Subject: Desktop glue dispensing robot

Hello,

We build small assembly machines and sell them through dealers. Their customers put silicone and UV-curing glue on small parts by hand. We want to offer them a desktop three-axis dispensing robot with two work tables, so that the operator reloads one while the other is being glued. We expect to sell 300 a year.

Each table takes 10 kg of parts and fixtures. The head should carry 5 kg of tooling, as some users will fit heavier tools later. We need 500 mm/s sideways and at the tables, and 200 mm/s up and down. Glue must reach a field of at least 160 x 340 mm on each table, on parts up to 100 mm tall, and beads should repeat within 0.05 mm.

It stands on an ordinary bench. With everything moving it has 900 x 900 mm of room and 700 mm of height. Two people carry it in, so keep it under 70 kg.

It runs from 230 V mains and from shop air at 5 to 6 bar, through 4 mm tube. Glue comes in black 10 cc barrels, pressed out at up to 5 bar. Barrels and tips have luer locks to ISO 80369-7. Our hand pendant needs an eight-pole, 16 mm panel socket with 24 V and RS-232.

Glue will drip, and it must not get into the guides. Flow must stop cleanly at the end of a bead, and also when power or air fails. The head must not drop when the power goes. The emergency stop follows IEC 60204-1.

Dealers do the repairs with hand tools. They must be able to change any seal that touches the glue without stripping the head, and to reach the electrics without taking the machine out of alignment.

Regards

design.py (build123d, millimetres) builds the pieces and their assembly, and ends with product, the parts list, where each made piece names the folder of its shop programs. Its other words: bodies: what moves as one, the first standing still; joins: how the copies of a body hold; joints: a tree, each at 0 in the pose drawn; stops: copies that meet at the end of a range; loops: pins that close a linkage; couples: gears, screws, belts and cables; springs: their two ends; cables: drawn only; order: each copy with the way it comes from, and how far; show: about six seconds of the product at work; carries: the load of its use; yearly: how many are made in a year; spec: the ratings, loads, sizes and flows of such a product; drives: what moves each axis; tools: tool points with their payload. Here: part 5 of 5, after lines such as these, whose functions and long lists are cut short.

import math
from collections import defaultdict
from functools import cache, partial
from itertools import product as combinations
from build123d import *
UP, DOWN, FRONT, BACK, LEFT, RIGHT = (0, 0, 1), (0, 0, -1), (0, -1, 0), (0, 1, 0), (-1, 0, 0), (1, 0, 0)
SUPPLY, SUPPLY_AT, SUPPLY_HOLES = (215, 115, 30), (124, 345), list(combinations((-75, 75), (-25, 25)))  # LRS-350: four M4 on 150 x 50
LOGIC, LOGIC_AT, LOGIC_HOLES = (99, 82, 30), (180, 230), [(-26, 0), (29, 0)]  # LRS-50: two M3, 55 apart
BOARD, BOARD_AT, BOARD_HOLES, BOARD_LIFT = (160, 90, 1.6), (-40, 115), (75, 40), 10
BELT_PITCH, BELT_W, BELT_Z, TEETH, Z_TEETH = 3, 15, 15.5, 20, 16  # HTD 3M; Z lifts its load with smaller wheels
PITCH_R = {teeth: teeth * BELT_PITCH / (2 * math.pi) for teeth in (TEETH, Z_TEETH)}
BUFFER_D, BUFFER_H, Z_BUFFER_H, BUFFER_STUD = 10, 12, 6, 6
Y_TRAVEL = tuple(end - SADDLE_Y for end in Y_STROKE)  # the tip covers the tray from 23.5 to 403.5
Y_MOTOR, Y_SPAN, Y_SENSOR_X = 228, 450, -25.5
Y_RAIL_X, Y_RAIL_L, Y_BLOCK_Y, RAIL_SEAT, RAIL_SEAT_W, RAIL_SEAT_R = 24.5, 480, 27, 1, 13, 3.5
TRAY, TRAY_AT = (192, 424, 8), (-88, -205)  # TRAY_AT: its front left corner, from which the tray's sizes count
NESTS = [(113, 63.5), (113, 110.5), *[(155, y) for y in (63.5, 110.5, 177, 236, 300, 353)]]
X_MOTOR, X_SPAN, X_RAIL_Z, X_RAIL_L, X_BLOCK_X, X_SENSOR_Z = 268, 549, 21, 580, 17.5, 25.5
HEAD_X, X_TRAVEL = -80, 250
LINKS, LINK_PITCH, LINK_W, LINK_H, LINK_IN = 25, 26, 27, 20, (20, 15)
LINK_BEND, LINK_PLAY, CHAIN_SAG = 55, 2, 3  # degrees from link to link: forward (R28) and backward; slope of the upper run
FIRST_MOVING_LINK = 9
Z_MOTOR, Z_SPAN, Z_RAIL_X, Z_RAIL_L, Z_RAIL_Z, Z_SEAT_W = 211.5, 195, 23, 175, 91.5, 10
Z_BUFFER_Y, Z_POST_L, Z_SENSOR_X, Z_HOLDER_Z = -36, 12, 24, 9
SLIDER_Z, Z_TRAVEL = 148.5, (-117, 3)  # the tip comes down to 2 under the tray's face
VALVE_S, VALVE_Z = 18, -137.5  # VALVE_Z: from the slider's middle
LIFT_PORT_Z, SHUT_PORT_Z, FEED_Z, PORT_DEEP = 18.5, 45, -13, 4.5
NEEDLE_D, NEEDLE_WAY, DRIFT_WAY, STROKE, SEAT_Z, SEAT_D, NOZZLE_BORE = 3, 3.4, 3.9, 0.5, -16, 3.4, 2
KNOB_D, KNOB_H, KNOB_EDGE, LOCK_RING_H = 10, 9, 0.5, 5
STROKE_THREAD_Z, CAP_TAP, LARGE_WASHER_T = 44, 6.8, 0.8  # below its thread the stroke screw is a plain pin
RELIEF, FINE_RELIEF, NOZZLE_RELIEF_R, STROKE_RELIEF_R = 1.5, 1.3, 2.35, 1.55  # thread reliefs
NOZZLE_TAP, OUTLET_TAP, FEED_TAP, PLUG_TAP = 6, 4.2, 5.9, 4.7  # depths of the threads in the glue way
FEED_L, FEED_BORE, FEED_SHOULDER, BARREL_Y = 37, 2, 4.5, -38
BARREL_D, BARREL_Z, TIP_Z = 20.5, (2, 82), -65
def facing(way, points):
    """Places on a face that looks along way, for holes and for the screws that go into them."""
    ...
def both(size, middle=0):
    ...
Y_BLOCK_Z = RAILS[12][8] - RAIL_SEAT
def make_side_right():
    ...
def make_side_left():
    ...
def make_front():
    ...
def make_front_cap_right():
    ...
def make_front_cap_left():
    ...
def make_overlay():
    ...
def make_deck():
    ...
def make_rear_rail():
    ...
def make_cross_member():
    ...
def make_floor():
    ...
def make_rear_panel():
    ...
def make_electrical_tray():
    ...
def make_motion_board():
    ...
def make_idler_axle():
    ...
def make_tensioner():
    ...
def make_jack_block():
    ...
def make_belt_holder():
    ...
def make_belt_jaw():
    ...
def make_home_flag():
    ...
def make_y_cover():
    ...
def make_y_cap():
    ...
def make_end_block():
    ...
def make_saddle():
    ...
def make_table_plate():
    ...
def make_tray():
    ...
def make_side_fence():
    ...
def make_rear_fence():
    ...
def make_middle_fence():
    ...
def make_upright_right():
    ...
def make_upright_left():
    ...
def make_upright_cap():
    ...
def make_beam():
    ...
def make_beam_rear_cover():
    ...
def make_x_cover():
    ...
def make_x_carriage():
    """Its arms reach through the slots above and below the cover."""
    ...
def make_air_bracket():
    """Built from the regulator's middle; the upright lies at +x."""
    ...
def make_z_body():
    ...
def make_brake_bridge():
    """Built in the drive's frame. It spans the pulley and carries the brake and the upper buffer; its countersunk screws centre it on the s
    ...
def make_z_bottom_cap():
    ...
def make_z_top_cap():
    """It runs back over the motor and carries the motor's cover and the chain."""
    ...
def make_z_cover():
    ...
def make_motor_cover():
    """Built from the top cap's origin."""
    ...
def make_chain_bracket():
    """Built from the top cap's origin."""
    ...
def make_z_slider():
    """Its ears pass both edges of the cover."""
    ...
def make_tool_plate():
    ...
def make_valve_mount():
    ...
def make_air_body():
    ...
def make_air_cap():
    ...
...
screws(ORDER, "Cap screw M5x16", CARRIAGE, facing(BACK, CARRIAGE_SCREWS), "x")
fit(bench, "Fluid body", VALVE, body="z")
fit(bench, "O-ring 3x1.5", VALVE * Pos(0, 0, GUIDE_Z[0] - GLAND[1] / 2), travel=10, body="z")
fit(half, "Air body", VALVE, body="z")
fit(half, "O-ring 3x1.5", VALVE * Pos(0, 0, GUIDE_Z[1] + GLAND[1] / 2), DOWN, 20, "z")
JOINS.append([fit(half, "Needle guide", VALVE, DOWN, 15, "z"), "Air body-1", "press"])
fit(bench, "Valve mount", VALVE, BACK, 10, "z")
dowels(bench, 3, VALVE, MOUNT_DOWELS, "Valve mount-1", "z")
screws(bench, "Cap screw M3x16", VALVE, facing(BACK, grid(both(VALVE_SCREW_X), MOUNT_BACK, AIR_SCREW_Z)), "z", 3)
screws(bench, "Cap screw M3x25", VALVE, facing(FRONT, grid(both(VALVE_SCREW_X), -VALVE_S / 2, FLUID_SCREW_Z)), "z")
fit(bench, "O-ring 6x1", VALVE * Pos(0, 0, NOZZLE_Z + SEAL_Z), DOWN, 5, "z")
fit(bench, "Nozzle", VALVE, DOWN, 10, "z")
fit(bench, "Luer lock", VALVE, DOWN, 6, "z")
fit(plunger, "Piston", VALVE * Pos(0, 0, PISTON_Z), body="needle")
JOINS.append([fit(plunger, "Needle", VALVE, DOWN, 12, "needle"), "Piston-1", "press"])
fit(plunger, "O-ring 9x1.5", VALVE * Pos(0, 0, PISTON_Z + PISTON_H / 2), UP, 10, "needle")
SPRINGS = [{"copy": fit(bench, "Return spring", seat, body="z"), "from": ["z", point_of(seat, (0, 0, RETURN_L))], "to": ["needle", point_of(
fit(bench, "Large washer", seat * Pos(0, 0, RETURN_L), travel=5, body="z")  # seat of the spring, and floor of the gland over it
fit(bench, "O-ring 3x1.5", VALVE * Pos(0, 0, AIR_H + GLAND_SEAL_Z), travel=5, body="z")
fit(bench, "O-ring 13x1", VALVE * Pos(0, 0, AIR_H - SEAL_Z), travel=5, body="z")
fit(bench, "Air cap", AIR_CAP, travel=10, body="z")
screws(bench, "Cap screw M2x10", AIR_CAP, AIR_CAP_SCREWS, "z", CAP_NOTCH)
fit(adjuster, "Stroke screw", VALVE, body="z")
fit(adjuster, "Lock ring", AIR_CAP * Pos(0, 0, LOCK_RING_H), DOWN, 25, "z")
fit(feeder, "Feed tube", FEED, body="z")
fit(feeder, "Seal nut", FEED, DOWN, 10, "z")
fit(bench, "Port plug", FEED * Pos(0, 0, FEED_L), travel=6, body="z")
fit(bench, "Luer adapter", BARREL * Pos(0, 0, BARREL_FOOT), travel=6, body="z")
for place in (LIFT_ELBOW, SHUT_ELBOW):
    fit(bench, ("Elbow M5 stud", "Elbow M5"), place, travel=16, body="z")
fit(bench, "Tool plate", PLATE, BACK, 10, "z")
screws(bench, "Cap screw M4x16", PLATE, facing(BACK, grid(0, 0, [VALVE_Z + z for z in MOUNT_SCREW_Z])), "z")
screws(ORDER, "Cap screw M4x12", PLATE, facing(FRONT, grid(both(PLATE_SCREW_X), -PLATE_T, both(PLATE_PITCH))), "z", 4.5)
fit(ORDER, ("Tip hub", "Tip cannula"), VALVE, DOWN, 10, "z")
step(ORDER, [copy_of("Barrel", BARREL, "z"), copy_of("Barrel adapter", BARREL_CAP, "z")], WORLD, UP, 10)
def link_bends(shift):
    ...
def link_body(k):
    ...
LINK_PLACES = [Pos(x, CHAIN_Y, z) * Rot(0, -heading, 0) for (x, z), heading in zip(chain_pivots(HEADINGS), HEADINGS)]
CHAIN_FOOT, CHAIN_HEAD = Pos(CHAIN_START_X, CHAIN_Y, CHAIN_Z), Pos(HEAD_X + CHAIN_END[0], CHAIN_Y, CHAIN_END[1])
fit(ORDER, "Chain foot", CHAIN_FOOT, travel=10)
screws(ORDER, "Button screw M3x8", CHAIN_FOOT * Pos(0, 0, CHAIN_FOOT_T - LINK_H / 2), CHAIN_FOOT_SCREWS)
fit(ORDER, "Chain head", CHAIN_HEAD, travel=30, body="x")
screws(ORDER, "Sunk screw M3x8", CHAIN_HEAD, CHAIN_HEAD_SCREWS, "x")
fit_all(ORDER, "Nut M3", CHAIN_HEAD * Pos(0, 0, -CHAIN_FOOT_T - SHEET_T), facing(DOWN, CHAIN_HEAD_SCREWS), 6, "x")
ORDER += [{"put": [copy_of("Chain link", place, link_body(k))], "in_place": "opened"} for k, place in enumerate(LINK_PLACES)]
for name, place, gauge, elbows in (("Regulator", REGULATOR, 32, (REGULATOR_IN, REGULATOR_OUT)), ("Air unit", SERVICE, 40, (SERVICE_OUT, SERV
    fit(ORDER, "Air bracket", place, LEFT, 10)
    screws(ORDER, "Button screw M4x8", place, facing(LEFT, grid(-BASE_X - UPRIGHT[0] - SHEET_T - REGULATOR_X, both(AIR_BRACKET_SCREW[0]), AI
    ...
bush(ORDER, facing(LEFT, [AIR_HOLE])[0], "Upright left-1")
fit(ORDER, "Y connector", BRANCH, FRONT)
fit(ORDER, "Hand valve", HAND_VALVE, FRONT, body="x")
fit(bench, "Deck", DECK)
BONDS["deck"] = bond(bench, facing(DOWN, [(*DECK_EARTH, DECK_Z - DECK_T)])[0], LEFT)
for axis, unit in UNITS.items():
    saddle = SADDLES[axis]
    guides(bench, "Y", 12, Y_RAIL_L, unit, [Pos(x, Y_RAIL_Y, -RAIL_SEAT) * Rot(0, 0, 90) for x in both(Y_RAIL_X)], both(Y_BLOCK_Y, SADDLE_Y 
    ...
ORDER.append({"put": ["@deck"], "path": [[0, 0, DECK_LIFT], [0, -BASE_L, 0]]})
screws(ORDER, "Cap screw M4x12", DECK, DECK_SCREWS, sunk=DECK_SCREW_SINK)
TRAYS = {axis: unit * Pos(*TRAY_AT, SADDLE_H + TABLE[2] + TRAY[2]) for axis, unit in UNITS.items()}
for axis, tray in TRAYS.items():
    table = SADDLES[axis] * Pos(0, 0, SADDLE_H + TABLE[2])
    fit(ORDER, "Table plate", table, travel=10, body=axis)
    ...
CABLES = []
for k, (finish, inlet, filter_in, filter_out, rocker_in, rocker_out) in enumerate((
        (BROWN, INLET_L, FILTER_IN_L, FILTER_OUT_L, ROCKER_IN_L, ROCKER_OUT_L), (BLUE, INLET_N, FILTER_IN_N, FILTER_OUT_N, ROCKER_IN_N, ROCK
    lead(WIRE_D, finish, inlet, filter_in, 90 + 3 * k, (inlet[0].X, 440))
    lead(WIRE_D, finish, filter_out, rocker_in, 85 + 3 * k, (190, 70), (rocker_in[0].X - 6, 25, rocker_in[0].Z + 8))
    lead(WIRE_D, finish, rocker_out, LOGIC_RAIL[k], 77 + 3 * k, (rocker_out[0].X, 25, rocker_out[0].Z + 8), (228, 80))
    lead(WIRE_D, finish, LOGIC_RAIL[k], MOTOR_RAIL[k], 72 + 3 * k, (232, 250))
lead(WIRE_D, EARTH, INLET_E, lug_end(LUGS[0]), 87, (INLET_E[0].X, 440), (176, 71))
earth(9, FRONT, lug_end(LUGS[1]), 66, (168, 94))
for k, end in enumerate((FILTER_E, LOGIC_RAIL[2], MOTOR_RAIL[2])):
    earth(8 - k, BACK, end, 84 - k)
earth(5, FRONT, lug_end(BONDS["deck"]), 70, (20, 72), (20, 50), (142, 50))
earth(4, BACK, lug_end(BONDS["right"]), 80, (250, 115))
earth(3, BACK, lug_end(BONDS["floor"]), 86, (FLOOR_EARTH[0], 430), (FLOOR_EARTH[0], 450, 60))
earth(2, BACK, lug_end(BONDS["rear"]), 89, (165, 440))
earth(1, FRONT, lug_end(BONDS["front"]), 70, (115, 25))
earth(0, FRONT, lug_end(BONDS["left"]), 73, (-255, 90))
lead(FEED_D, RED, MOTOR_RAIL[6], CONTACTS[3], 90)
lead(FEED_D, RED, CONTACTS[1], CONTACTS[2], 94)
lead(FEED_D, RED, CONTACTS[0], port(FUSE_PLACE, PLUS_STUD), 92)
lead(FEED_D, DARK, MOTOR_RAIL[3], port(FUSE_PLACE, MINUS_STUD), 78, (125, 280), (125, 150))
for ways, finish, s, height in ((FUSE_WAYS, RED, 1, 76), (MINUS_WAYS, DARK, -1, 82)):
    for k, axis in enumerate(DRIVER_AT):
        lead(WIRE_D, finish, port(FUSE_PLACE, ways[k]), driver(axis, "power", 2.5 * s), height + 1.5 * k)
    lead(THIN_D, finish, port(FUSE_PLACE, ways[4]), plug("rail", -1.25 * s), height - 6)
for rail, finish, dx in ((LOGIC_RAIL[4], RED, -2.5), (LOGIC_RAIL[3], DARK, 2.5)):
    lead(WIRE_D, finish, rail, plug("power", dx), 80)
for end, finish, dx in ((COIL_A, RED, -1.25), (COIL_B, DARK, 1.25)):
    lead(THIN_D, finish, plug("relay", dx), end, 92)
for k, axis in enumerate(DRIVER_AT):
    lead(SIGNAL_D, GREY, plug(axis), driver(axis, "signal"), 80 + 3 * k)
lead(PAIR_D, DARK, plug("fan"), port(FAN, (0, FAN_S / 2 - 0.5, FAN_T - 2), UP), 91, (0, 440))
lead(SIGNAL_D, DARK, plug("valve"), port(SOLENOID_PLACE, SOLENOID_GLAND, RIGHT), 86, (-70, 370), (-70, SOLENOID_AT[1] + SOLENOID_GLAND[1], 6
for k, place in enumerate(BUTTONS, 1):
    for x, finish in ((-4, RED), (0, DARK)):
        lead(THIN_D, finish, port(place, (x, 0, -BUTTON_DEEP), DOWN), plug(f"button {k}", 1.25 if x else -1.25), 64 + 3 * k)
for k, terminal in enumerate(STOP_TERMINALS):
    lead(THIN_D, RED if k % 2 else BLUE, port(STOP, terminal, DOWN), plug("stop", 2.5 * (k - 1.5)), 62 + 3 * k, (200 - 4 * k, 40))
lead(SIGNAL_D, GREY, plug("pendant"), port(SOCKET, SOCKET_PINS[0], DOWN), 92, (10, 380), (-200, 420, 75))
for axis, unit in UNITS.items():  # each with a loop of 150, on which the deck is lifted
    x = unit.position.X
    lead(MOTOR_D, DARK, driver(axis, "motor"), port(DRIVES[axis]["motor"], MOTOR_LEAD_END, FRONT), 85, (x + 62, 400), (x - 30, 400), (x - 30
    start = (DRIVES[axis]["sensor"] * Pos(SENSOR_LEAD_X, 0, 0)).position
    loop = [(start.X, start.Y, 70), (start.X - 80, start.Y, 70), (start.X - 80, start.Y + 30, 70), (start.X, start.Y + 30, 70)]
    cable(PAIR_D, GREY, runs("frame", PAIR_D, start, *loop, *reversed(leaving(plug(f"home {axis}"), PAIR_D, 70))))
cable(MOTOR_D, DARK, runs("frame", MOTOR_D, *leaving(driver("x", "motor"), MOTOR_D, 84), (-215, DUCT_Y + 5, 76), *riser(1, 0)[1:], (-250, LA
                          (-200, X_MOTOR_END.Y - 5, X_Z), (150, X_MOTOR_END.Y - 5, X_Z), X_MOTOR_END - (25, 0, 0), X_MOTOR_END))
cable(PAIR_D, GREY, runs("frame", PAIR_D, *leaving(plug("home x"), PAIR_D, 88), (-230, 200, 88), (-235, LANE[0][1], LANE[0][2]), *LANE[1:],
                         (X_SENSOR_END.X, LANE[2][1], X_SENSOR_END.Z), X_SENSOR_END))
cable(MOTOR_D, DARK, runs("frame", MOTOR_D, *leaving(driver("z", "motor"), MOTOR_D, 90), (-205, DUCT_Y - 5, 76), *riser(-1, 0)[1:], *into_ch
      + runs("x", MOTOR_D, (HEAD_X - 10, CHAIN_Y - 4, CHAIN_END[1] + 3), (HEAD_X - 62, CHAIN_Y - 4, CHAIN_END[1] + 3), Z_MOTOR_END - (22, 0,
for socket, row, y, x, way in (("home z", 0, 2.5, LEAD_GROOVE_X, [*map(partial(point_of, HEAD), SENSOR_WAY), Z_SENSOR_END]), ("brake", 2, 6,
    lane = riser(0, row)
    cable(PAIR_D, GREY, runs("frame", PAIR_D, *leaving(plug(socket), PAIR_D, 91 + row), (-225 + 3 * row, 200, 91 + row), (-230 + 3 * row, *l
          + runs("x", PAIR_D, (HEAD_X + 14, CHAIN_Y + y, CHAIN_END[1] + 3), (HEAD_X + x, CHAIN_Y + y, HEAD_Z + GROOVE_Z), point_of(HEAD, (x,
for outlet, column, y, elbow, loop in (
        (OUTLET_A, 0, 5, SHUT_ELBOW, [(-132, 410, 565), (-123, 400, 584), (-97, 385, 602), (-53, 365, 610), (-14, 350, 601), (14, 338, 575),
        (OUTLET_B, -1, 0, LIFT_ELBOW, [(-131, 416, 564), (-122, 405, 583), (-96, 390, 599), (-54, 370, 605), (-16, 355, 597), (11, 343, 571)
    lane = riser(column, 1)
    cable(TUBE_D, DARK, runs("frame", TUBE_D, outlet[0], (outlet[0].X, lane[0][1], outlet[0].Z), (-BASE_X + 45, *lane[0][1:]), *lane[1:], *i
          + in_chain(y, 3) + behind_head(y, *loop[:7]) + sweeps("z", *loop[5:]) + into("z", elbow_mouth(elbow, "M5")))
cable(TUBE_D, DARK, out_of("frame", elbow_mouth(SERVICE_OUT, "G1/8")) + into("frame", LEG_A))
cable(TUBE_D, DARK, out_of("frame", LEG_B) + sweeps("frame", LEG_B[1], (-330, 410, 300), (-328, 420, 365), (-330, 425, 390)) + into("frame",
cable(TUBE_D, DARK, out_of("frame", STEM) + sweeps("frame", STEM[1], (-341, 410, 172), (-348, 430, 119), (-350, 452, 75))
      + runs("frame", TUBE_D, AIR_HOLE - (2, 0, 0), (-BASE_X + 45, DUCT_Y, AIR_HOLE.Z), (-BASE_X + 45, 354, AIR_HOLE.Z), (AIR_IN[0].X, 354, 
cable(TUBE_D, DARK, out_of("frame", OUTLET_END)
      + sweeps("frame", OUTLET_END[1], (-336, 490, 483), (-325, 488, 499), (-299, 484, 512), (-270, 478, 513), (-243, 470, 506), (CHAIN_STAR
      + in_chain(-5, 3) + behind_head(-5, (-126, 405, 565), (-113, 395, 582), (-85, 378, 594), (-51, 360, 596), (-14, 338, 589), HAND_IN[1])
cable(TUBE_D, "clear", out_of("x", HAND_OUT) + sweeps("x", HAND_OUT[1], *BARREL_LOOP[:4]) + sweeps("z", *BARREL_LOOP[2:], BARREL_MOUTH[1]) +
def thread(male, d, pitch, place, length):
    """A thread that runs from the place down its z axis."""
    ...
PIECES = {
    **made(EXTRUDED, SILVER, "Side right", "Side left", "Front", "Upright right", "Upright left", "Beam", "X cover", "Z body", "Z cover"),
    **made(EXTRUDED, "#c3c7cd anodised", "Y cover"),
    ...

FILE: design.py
PIECES["Nozzle"]["threads"] = [thread(True, 6, 1, (0, 0, SEAT_Z), SEAT_Z - NOZZLE_Z - RELIEF), thread(False, 5, 0.8, OUTLET, OUTLET_TAP)]
PIECES["Feed tube"]["threads"] = [thread(True, 5, 0.8, (0, 0, FEED_SHOULDER - FINE_RELIEF), FEED_THREAD + FEED_SHOULDER - FINE_RELIEF)]
PIECES["Stroke screw"]["threads"] = [thread(True, 4, 0.7, (0, 0, KNOB_Z - FINE_RELIEF), KNOB_Z - FINE_RELIEF - STROKE_THREAD_Z)]
PIECES["Lock ring"]["threads"] = [thread(False, 4, 0.7, WORLD, LOCK_RING_H)]
PIECES["Air cap"]["threads"] = [thread(False, 4, 0.7, WORLD, CAP_TAP)]

PIECES["Fluid body"]["threads"] = [thread(False, 6, 1, facing(DOWN, [(0, 0, NOZZLE_Z)])[0], NOZZLE_TAP),
                                   thread(False, 5, 0.8, facing(FRONT, [(0, -VALVE_S / 2, FEED_Z)])[0], FEED_TAP)]

AXES = {  # bed, a point of the guide, direction, range, top speed
    "y1": ("frame", point_of(SADDLES["y1"], (0, 0, Y_BLOCK_Z)), BACK, Y_TRAVEL, 500),
    "y2": ("frame", point_of(SADDLES["y2"], (0, 0, Y_BLOCK_Z)), BACK, Y_TRAVEL, 500),
    "x": ("frame", point_of(CARRIAGE), RIGHT, both(X_TRAVEL, -HEAD_X), 500),
    "z": ("x", point_of(SLIDER), UP, Z_TRAVEL, 200)}
HOLDING_NM = 1.2
PEAK_N = {axis: round(HOLDING_NM * 1000 / PITCH_R[drive["teeth"]]) for axis, drive in DRIVES.items()}
JOINTS, STOPS, COUPLES = [], [], []
for axis, (bed, at, way, travel, speed) in AXES.items():
    drive = DRIVES[axis]
    JOINTS.append({"name": axis, "type": "slide", "on": bed, "moves": axis, "at": at, "axis": way, "range": travel})
    JOINTS += [{"name": f"{axis} {wheel}", "type": "hinge", "on": bed, "moves": f"{axis} {wheel}", "at": point_of(drive[place], (0, 0, BELT_Z)), "axis": way_of(drive[place])}
               for wheel, place in (("rotor", "frame"), ("idler", "axle"))]
    STOPS += [{"joint": axis, "at": end, "between": pair} for end, pair in zip(travel, drive["stops"])]
    COUPLES += [{"follows": f"{axis} rotor", "drive": axis, "ratio": 360 / (drive["teeth"] * BELT_PITCH), "between": [drive["pulley"], drive["jaw"]], "belt": drive["belt"]},
                {"follows": f"{axis} idler", "drive": f"{axis} rotor", "between": [drive["idler"], drive["pulley"]], "belt": drive["belt"]}]
# Air lifts the needle with 53 N at 5 bar, against 27 N of spring; air shuts it, and so does the spring alone.
JOINTS.append({"name": "needle", "type": "slide", "on": "z", "moves": "needle", "at": point_of(VALVE), "axis": UP, "range": [0, STROKE], "holds_by": "load"})
STOPS += [{"joint": "needle", "at": 0, "between": ["Needle-1", "Nozzle-1"]}, {"joint": "needle", "at": STROKE, "between": ["Needle-1", "Stroke screw-1"]}]
JOINTS += [{"name": name, "type": "slide", "on": "frame", "moves": name, "at": point_of(place), "axis": way_of(place, DOWN), "range": [0, travel]}
           for name, place, travel in [*[(f"button {k}", place, 2.5) for k, place in enumerate(BUTTONS, 1)], ("stop", STOP, 5)]]
JOINTS.append({"name": "rocker", "type": "hinge", "on": "frame", "moves": "rocker", "at": point_of(ROCKER_PIVOT), "axis": way_of(ROCKER_PIVOT, BACK), "range": [-20, 0]})
BENDS = link_bends(0)
JOINTS += [{"name": link_body(k), "type": "hinge", "on": link_body(k - 1), "moves": link_body(k), "at": point_of(LINK_PLACES[k]), "axis": FRONT,
            "range": [round((-LINK_PLAY if k > FIRST_MOVING_LINK else 0) - BENDS[k], 1), round(LINK_BEND - BENDS[k], 1)], "limp": True} for k in range(FIRST_MOVING_LINK, LINKS)]


FREE_LINKS = (17, LINKS - 1)


def traverse(start, end, seconds, **others):
    count = math.ceil(abs(end - start) / 9)
    moves = []
    for n in range(1, count + 1):
        shift = start + (end - start) * n / count
        links = {link_body(k): round(bend - BENDS[k], 2) for k, bend in enumerate(link_bends(shift)) if k >= FIRST_MOVING_LINK and k not in FREE_LINKS}
        rest = {joint: round(a + (b - a) * n / count, 2) for joint, (a, b) in others.items()}
        moves.append({"move": {"x": round(shift, 2), **links, **rest}, "seconds": round(seconds / count, 3), "steady": True})
    return moves


def over_nest(axis, nest):
    """X and Y that bring the tip over a nest of a tray."""
    x, y, z = point_of(TRAYS[axis], (*NESTS[nest], 0))
    return x - HEAD_X, point_of(VALVE)[1] - y


def bead(axis, nest, other):
    """The valve opens, and the table draws a bead under it while the other table comes forward."""
    return [{"move": {"z": WORK_Z}, "seconds": 0.4}, {"move": {"needle": STROKE}, "seconds": 0.1},
            {"move": {axis: over_nest(axis, nest)[1], other: LOAD_Y}, "seconds": 1, "steady": True},
            {"move": {"needle": 0}, "seconds": 0.1}, {"move": {"z": SAFE_Z}, "seconds": 0.4}]


WORK_Z, SAFE_Z, LOAD_Y = -114.5, -65, -100  # the tip stands 0.5 over the tray, or clears the fences; a table stands forward to be loaded
(LEFT_X, START_Y), (RIGHT_X, _) = over_nest("y1", 2), over_nest("y2", 2)
SHOW = [{"move": {"button 1": 2}, "seconds": 0.15}, {"move": {"button 1": 0}, "seconds": 0.15},
        *traverse(0, LEFT_X, 0.5, y1=(0, START_Y), z=(0, SAFE_Z)), *bead("y1", 7, "y2"),
        *traverse(LEFT_X, RIGHT_X, 1, y2=(LOAD_Y, START_Y)), *bead("y2", 7, "y1"),
        *traverse(RIGHT_X, X_TRAVEL - HEAD_X - 2, 0.7, z=(SAFE_Z, 0), y1=(LOAD_Y, 0), y2=(over_nest("y2", 7)[1], 0))]


if __name__ == "__main__":
    assembly = Compound(children=[
        PLACES["Side right"][0] * make_side_right(),  # Side right-1
        PLACES["Deck"][0] * make_deck(),  # Deck-1
        *[place * make_rail(12, Y_RAIL_L) for place in PLACES["Y rail"]],  # Y rail
        *[place * make_cap_screw(3, 10) for place in PLACES["Cap screw M3x10"]],  # Cap screw M3x10
        *[place * make_guide_block(12) for place in PLACES["Y block"]],  # Y block
        *[place * make_motor_caps() for place in PLACES["Motor caps"]],  # Motor caps
        *[place * make_motor_stator() for place in PLACES["Motor stator"]],  # Motor stator
        *[place * make_motor_plug() for place in PLACES["Motor plug"]],  # Motor plug
        *[place * make_motor_shaft(*SHAFT) for place in PLACES["Motor shaft"]],  # Motor shaft
        *[place * make_pulley(TEETH) for place in PLACES["Pulley"]],  # Pulley
        *[place * make_set_screw(3, 4) for place in PLACES["Set screw M3x4"]],  # Set screw M3x4
        *[place * make_cap_screw(4, 10) for place in PLACES["Cap screw M4x10"]],  # Cap screw M4x10
        *[place * make_tensioner() for place in PLACES["Tensioner"]],  # Tensioner
        *[place * make_idler_axle() for place in PLACES["Idler axle"]],  # Idler axle
        *[place * make_button_screw(4, 6) for place in PLACES["Button screw M4x6"]],  # Button screw M4x6
        *[place * make_idler(TEETH) for place in PLACES["Idler"]],  # Idler
        *[place * make_idler_rings() for place in PLACES["Idler rings"]],  # Idler rings
        *[place * make_washer(3) for place in PLACES["Washer M3"]],  # Washer M3
        *[place * make_button_screw(3, 6) for place in PLACES["Button screw M3x6"]],  # Button screw M3x6
        *[place * make_washer(4) for place in PLACES["Washer M4"]],  # Washer M4
        *[place * make_cap_screw(4, 16) for place in PLACES["Cap screw M4x16"]],  # Cap screw M4x16
        *[place * make_jack_block() for place in PLACES["Jack block"]],  # Jack block
        *[place * make_cap_screw(3, 14) for place in PLACES["Cap screw M3x14"]],  # Cap screw M3x14
        *[place * make_set_screw(4, 16) for place in PLACES["Set screw M4x16"]],  # Set screw M4x16
        *[place * make_belt(Y_SPAN, TEETH) for place in PLACES["Y belt"]],  # Y belt
        *[place * make_belt_holder() for place in PLACES["Belt holder"]],  # Belt holder
        *[place * make_belt_jaw() for place in PLACES["Belt jaw"]],  # Belt jaw
        *[place * make_dowel(4) for place in PLACES["Dowel 4x12"]],  # Dowel 4x12
        *[place * make_saddle() for place in PLACES["Saddle"]],  # Saddle
        *[place * make_home_flag() for place in PLACES["Home flag"]],  # Home flag
        *[place * make_button_screw(3, 5) for place in PLACES["Button screw M3x5"]],  # Button screw M3x5
        *[place * make_cap_screw(3, 8) for place in PLACES["Cap screw M3x8"]],  # Cap screw M3x8
        *[place * make_sunk_screw(3, 10) for place in PLACES["Sunk screw M3x10"]],  # Sunk screw M3x10
        *[place * make_home_sensor() for place in PLACES["Home sensor"]],  # Home sensor
        *[place * make_cable_bush(7) for place in PLACES["Cable bush"]],  # Cable bush
        *[place * make_end_block() for place in PLACES["End block"]],  # End block
        *[place * make_cap_screw(4, 20) for place in PLACES["Cap screw M4x20"]],  # Cap screw M4x20
        *[place * make_buffer(BUFFER_H) for place in PLACES["Buffer"]],  # Buffer
        *[place * make_buffer_stud() for place in PLACES["Buffer stud"]],  # Buffer stud
        *[place * make_y_cover() for place in PLACES["Y cover"]],  # Y cover
        *[place * make_y_cap() for place in PLACES["Y cap"]],  # Y cap
        *[place * make_button_screw(3, 8) for place in PLACES["Button screw M3x8"]],  # Button screw M3x8
        PLACES["Side left"][0] * make_side_left(),  # Side left-1
        PLACES["Rear rail"][0] * make_rear_rail(),  # Rear rail-1
        *[place * make_cap_screw(4, 12) for place in PLACES["Cap screw M4x12"]],  # Cap screw M4x12
        PLACES["Front"][0] * make_front(),  # Front-1
        PLACES["Overlay"][0] * make_overlay(),  # Overlay-1
        *[place * make_button_body() for place in PLACES["Button body"]],  # Button body
        *[place * make_button() for place in PLACES["Button"]],  # Button
        *[place * make_button_nut() for place in PLACES["Button nut"]],  # Button nut
        PLACES["Stop body"][0] * make_stop_body(),  # Stop body-1
        PLACES["Stop head"][0] * make_stop_head(),  # Stop head-1
        PLACES["Stop nut"][0] * make_stop_nut(),  # Stop nut-1
        PLACES["Stop contacts"][0] * make_stop_contacts(),  # Stop contacts-1
        PLACES["Rocker housing"][0] * make_rocker_housing(),  # Rocker housing-1
        PLACES["Rocker"][0] * make_rocker(),  # Rocker-1
        PLACES["Front cap left"][0] * make_front_cap_left(),  # Front cap left-1
        PLACES["Front cap right"][0] * make_front_cap_right(),  # Front cap right-1
        *[place * make_earth_lug() for place in PLACES["Earth lug"]],  # Earth lug
        *[place * make_lock_washer() for place in PLACES["Lock washer"]],  # Lock washer
        PLACES["Electrical tray"][0] * make_electrical_tray(),  # Electrical tray-1
        PLACES["Motor supply"][0] * make_supply(SUPPLY, SUPPLY_HOLES, 4),  # Motor supply-1
        PLACES["Motor supply terminals"][0] * make_supply_terminals(SUPPLY, 9),  # Motor supply terminals-1
        PLACES["Logic supply"][0] * make_supply(LOGIC, LOGIC_HOLES, 3),  # Logic supply-1
        PLACES["Logic supply terminals"][0] * make_supply_terminals(LOGIC, 5),  # Logic supply terminals-1
        *[place * make_driver() for place in PLACES["Stepper driver"]],  # Stepper driver
        *[place * make_driver_plugs() for place in PLACES["Driver plugs"]],  # Driver plugs
        PLACES["Stop relay"][0] * make_relay(),  # Stop relay-1
        PLACES["Mains filter"][0] * make_mains_filter(),  # Mains filter-1
        *[place * make_large_washer() for place in PLACES["Large washer"]],  # Large washer
        PLACES["Earth block"][0] * make_earth_block(),  # Earth block-1
        *[place * make_cap_screw(3, 12) for place in PLACES["Cap screw M3x12"]],  # Cap screw M3x12
        PLACES["Fuse block"][0] * make_fuse_block(),  # Fuse block-1
        PLACES["Solenoid valve"][0] * make_solenoid_body(),  # Solenoid valve-1
        PLACES["Solenoid ends"][0] * make_solenoid_ends(),  # Solenoid ends-1
        PLACES["Solenoid coil"][0] * make_solenoid_coil(),  # Solenoid coil-1
        *[place * make_fitting() for place in PLACES["Air fitting"]],  # Air fitting
        *[place * make_silencer() for place in PLACES["Silencer"]],  # Silencer
        *[place * make_cap_screw(3, 25) for place in PLACES["Cap screw M3x25"]],  # Cap screw M3x25
        PLACES["Earth stud"][0] * make_cap_screw(4, 16),  # Earth stud-1
        *[place * make_nut(4) for place in PLACES["Nut M4"]],  # Nut M4
        *[place * make_standoff(3, BOARD_LIFT) for place in PLACES["Standoff"]],  # Standoff
        PLACES["Motion board"][0] * make_motion_board(),  # Motion board-1
        *[place * make_cross_member() for place in PLACES["Cross member"]],  # Cross member
        *[place * make_button_screw(4, 10) for place in PLACES["Button screw M4x10"]],  # Button screw M4x10
        *[place * make_sunk_screw(5, 16) for place in PLACES["Sunk screw M5x16"]],  # Sunk screw M5x16
        PLACES["Upright left"][0] * make_upright_left(),  # Upright left-1
        *[place * make_cap_screw(6, 20) for place in PLACES["Cap screw M6x20"]],  # Cap screw M6x20
        PLACES["Upright right"][0] * make_upright_right(),  # Upright right-1
        PLACES["Beam"][0] * make_beam(),  # Beam-1
        PLACES["X belt"][0] * make_belt(X_SPAN, TEETH),  # X belt-1
        *[place * make_rail(12, X_RAIL_L) for place in PLACES["X rail"]],  # X rail
        *[place * make_guide_block(12) for place in PLACES["X block"]],  # X block
        PLACES["X carriage"][0] * make_x_carriage(),  # X carriage-1
        *[place * make_cap_screw(3, 20) for place in PLACES["Cap screw M3x20"]],  # Cap screw M3x20
        *[place * make_cap_screw(5, 16) for place in PLACES["Cap screw M5x16"]],  # Cap screw M5x16
        *[place * make_upright_cap() for place in PLACES["Upright cap"]],  # Upright cap
        *[place * make_sunk_screw(3, 8) for place in PLACES["Sunk screw M3x8"]],  # Sunk screw M3x8
        PLACES["X cover"][0] * make_x_cover(),  # X cover-1
        PLACES["Beam rear cover"][0] * make_beam_rear_cover(),  # Beam rear cover-1
        PLACES["Z body"][0] * make_z_body(),  # Z body-1
        *[place * make_rail(9, Z_RAIL_L) for place in PLACES["Z rail"]],  # Z rail
        *[place * make_guide_block(9) for place in PLACES["Z block"]],  # Z block
        PLACES["Z motor caps"][0] * make_motor_caps(),  # Z motor caps-1
        PLACES["Z motor stator"][0] * make_motor_stator(),  # Z motor stator-1
        PLACES["Z motor plug"][0] * make_motor_plug(),  # Z motor plug-1
        PLACES["Z motor shaft"][0] * make_motor_shaft(*Z_SHAFT),  # Z motor shaft-1
        PLACES["Z pulley"][0] * make_pulley(Z_TEETH),  # Z pulley-1
        PLACES["Z idler"][0] * make_idler(Z_TEETH),  # Z idler-1
        PLACES["Z idler rings"][0] * make_idler_rings(),  # Z idler rings-1
        PLACES["Z belt"][0] * make_belt(Z_SPAN, Z_TEETH),  # Z belt-1
        PLACES["Z slider"][0] * make_z_slider(),  # Z slider-1
        *[place * make_cap_screw(3, 16) for place in PLACES["Cap screw M3x16"]],  # Cap screw M3x16
        *[place * make_dowel(3) for place in PLACES["Dowel 3x8"]],  # Dowel 3x8
        *[place * make_cap_screw(4, 25) for place in PLACES["Cap screw M4x25"]],  # Cap screw M4x25
        *[place * make_buffer(Z_BUFFER_H) for place in PLACES["Z buffer"]],  # Z buffer
        *[place * make_buffer_stud() for place in PLACES["Z buffer stud"]],  # Z buffer stud
        PLACES["Brake bridge"][0] * make_brake_bridge(),  # Brake bridge-1
        *[place * make_sunk_screw(4, 25) for place in PLACES["Sunk screw M4x25"]],  # Sunk screw M4x25
        PLACES["Brake"][0] * make_brake(),  # Brake-1
        PLACES["Brake disc"][0] * make_brake_disc(),  # Brake disc-1
        PLACES["Z bottom cap"][0] * make_z_bottom_cap(),  # Z bottom cap-1
        *[place * make_sunk_screw(4, 12) for place in PLACES["Sunk screw M4x12"]],  # Sunk screw M4x12
        PLACES["Z top cap"][0] * make_z_top_cap(),  # Z top cap-1
        PLACES["Buffer post"][0] * make_standoff(4, Z_POST_L),  # Buffer post-1
        PLACES["Z cover"][0] * make_z_cover(),  # Z cover-1
        PLACES["Motor cover"][0] * make_motor_cover(),  # Motor cover-1
        PLACES["Chain bracket"][0] * make_chain_bracket(),  # Chain bracket-1
        *[place * make_button_screw(3, 10) for place in PLACES["Button screw M3x10"]],  # Button screw M3x10
        *[place * make_cable_bush(3.5) for place in PLACES["Short cable bush"]],  # Short cable bush
        PLACES["Fluid body"][0] * make_fluid_body(),  # Fluid body-1
        *[place * make_o_ring(3, 1.5) for place in PLACES["O-ring 3x1.5"]],  # O-ring 3x1.5
        PLACES["Needle guide"][0] * make_needle_guide(),  # Needle guide-1
        PLACES["Air body"][0] * make_air_body(),  # Air body-1
        PLACES["Valve mount"][0] * make_valve_mount(),  # Valve mount-1
        PLACES["O-ring 6x1"][0] * make_o_ring(6, 1),  # O-ring 6x1-1
        PLACES["Nozzle"][0] * make_nozzle(),  # Nozzle-1
        PLACES["Luer lock"][0] * make_luer_lock(),  # Luer lock-1
        PLACES["Piston"][0] * make_piston(),  # Piston-1
        PLACES["Needle"][0] * make_needle(),  # Needle-1
        PLACES["O-ring 9x1.5"][0] * make_o_ring(9, 1.5),  # O-ring 9x1.5-1
        PLACES["Return spring"][0] * make_return_spring(),  # Return spring-1
        PLACES["O-ring 13x1"][0] * make_o_ring(13, 1),  # O-ring 13x1-1
        PLACES["Air cap"][0] * make_air_cap(),  # Air cap-1
        *[place * make_cap_screw(2, 10) for place in PLACES["Cap screw M2x10"]],  # Cap screw M2x10
        PLACES["Stroke screw"][0] * make_stroke_screw(),  # Stroke screw-1
        PLACES["Lock ring"][0] * make_lock_ring(),  # Lock ring-1
        PLACES["Feed tube"][0] * make_feed_tube(),  # Feed tube-1
        PLACES["Seal nut"][0] * make_seal_nut(),  # Seal nut-1
        PLACES["Port plug"][0] * make_port_plug(),  # Port plug-1
        PLACES["Luer adapter"][0] * make_luer_adapter(),  # Luer adapter-1
        *[place * make_elbow_stud("M5") for place in PLACES["Elbow M5 stud"]],  # Elbow M5 stud
        *[place * make_elbow_body("M5") for place in PLACES["Elbow M5"]],  # Elbow M5
        PLACES["Tool plate"][0] * make_tool_plate(),  # Tool plate-1
        PLACES["Tip hub"][0] * make_tip_hub(),  # Tip hub-1
        PLACES["Tip cannula"][0] * make_tip_cannula(),  # Tip cannula-1
        PLACES["Barrel"][0] * make_barrel(),  # Barrel-1
        PLACES["Barrel adapter"][0] * make_barrel_adapter(),  # Barrel adapter-1
        PLACES["Chain foot"][0] * make_chain_foot(),  # Chain foot-1
        PLACES["Chain head"][0] * make_chain_head(),  # Chain head-1
        *[place * make_nut(3) for place in PLACES["Nut M3"]],  # Nut M3
        *[place * make_chain_link() for place in PLACES["Chain link"]],  # Chain link
        *[place * make_air_bracket() for place in PLACES["Air bracket"]],  # Air bracket
        *[place * make_button_screw(4, 8) for place in PLACES["Button screw M4x8"]],  # Button screw M4x8
        PLACES["Regulator"][0] * make_regulator(),  # Regulator-1
        PLACES["Gauge 32 case"][0] * make_gauge_case(32),  # Gauge 32 case-1
        PLACES["Gauge 32 bezel"][0] * make_gauge_bezel(32),  # Gauge 32 bezel-1
        PLACES["Gauge 32 dial"][0] * make_gauge_dial(32),  # Gauge 32 dial-1
        *[place * make_elbow_stud("G1/8") for place in PLACES["Pipe elbow stud"]],  # Pipe elbow stud
        *[place * make_elbow_body("G1/8") for place in PLACES["Pipe elbow"]],  # Pipe elbow
        *[place * make_regulator_ring() for place in PLACES["Regulator ring"]],  # Regulator ring
        PLACES["Air unit"][0] * make_air_unit(),  # Air unit-1

        *[place * make_bowl() for place in PLACES["Bowl"]],  # Bowl
        PLACES["Sight dome"][0] * make_sight_dome(),  # Sight dome-1
        PLACES["Drip knob"][0] * make_drip_knob(),  # Drip knob-1
        PLACES["Gauge 40 case"][0] * make_gauge_case(40),  # Gauge 40 case-1
        PLACES["Gauge 40 bezel"][0] * make_gauge_bezel(40),  # Gauge 40 bezel-1
        PLACES["Gauge 40 dial"][0] * make_gauge_dial(40),  # Gauge 40 dial-1
        PLACES["Y connector"][0] * make_y_connector(),  # Y connector-1
        PLACES["Hand valve"][0] * make_hand_valve(),  # Hand valve-1
        PLACES["Rear panel"][0] * make_rear_panel(),  # Rear panel-1
        PLACES["Mains inlet"][0] * make_inlet(),  # Mains inlet-1
        PLACES["Socket shell"][0] * make_socket_shell(),  # Socket shell-1
        PLACES["Socket insert"][0] * make_socket_insert(),  # Socket insert-1
        PLACES["Socket nut"][0] * make_socket_nut(),  # Socket nut-1
        PLACES["Fan frame"][0] * make_fan_frame(),  # Fan frame-1
        PLACES["Fan rotor"][0] * make_fan_rotor(),  # Fan rotor-1
        PLACES["Floor"][0] * make_floor(),  # Floor-1
        *[place * make_foot() for place in PLACES["Foot"]],  # Foot
        *[place * make_foot_stud() for place in PLACES["Foot stud"]],  # Foot stud
        *[place * make_washer(8) for place in PLACES["Washer M8"]],  # Washer M8
        *[place * make_nut(8) for place in PLACES["Nut M8"]],  # Nut M8
        *[place * make_table_plate() for place in PLACES["Table plate"]],  # Table plate
        *[place * make_tray() for place in PLACES["Tray"]],  # Tray
        *[place * make_side_fence() for place in PLACES["Side fence"]],  # Side fence
        *[place * make_rear_fence() for place in PLACES["Rear fence"]],  # Rear fence
        *[place * make_middle_fence() for place in PLACES["Middle fence"]],  # Middle fence
        *[place * make_button_screw(4, 16) for place in PLACES["Button screw M4x16"]],  # Button screw M4x16
        *[place * make_sunk_screw(4, 16) for place in PLACES["Sunk screw M4x16"]],  # Sunk screw M4x16
    ])

product = {
    "name": "Desktop glue dispensing robot with two Y tables",
    "yearly": 300,
    "pieces": PIECES,
    "bodies": dict(BODIES),
    "joins": JOINS,
    "joints": JOINTS,
    "stops": STOPS,
    "couples": COUPLES,
    "loops": [{"between": [link_body(LINKS - 1), "x"], "at": point_of(CHAIN_HEAD), "axis": BACK}],
    "springs": SPRINGS,
    "drives": [{"joint": axis, "by": [DRIVES[axis]["stator"], DRIVES[axis]["shaft"]], "rated": PEAK_N[axis] // 2, "peak": PEAK_N[axis], "speed": speed, "brake": axis == "z"}
               for axis, (*_, speed) in AXES.items()],
    "tools": [{"on": "Tool plate-1", "at": point_of(VALVE, (0, 0, TIP_Z)), "payload_kg": 5},
              *[{"on": f"Tray-{k}", "at": point_of(tray, (TRAY[0] / 2, TRAY[1] / 2, 0)), "payload_kg": 10} for k, tray in enumerate(TRAYS.values(), 1)]],
    "carries": [{"on": ["Tray-1"], "newtons": 100}, {"on": ["Tray-2"], "newtons": 100}],
    # Rails and what they feed:
    #   230 V AC, 2 A: inlet with a slow 4 A fuse -> filter -> two-pole rocker -> both supplies.
    #   Earth: inlet -> stud on the tray -> earth block -> filter, both supplies, deck, front, both sides, rear panel and floor, each by a wire of its own.
    #   24 V, 14.6 A, motor supply -> both poles of the stop relay (30 A) in series -> fuse block, in 2.5 mm2.
    #     A 5 A fuse and 0.75 mm2 go to each of four DM542 drivers (4.2 A) -> motors Y1, Y2, X, Z (2.8 A, 4 x 0.5 mm2, JST VH plugs of 10 A).
    #     A 2 A fuse goes to the board's socket "rail", which reads the rail back and feeds the output for the Z brake (6 W).
    #   24 V, 2.2 A, logic supply -> motion board -> fan, solenoid valve, relay coil, four home sensors, four buttons; 5 V and 3.3 V are made on the board.
    #   The relay's coil and the solenoid are fed through one contact of the stop button; its second contact goes to an input of the board.
    #   At a stop the valve shuts and the board brakes all axes within 0.15 s; a capacitor holds the relay for 0.4 s, then it drops whatever the board does
    #   (IEC 60204-1 category 1). The brake closes with the rail, or as soon as that sags under 20 V. A rail that stays live bars the next start.
    #   Step and direction go from a ULN2803A on the board to each driver. The pendant's socket has 24 V and RS-232. There are no encoders.
    #   Only sockets of one pin-out share series and pin count (JST XH, XA, EH, PH, JWPF, Micro-Fit), so no lead fits where it would do harm.
    #   X and Z cables pass through the left side and upright into the beam; those of Z (motor, brake, sensor) go on through the chain.
    "cables": CABLES,
    "order": ORDER,
    "show": SHOW,
    "spec": {"grams": 60000,
             "volts": 230, "watts": 400,
             "loads": [{"in": "Air body-1", "bar": 6}, {"in": "Fluid body-1", "bar": 5}],
             "flows": [{"of": "glue", "bar": 5, "in": point_of(BARREL, (0, 0, BARREL_FOOT + 1)), "out": point_of(VALVE, (0, 0, LUER_END + 1)),
                        "open": {"needle": STROKE}, "shut": {"needle": 0}, "bore": 0.2}]},
}
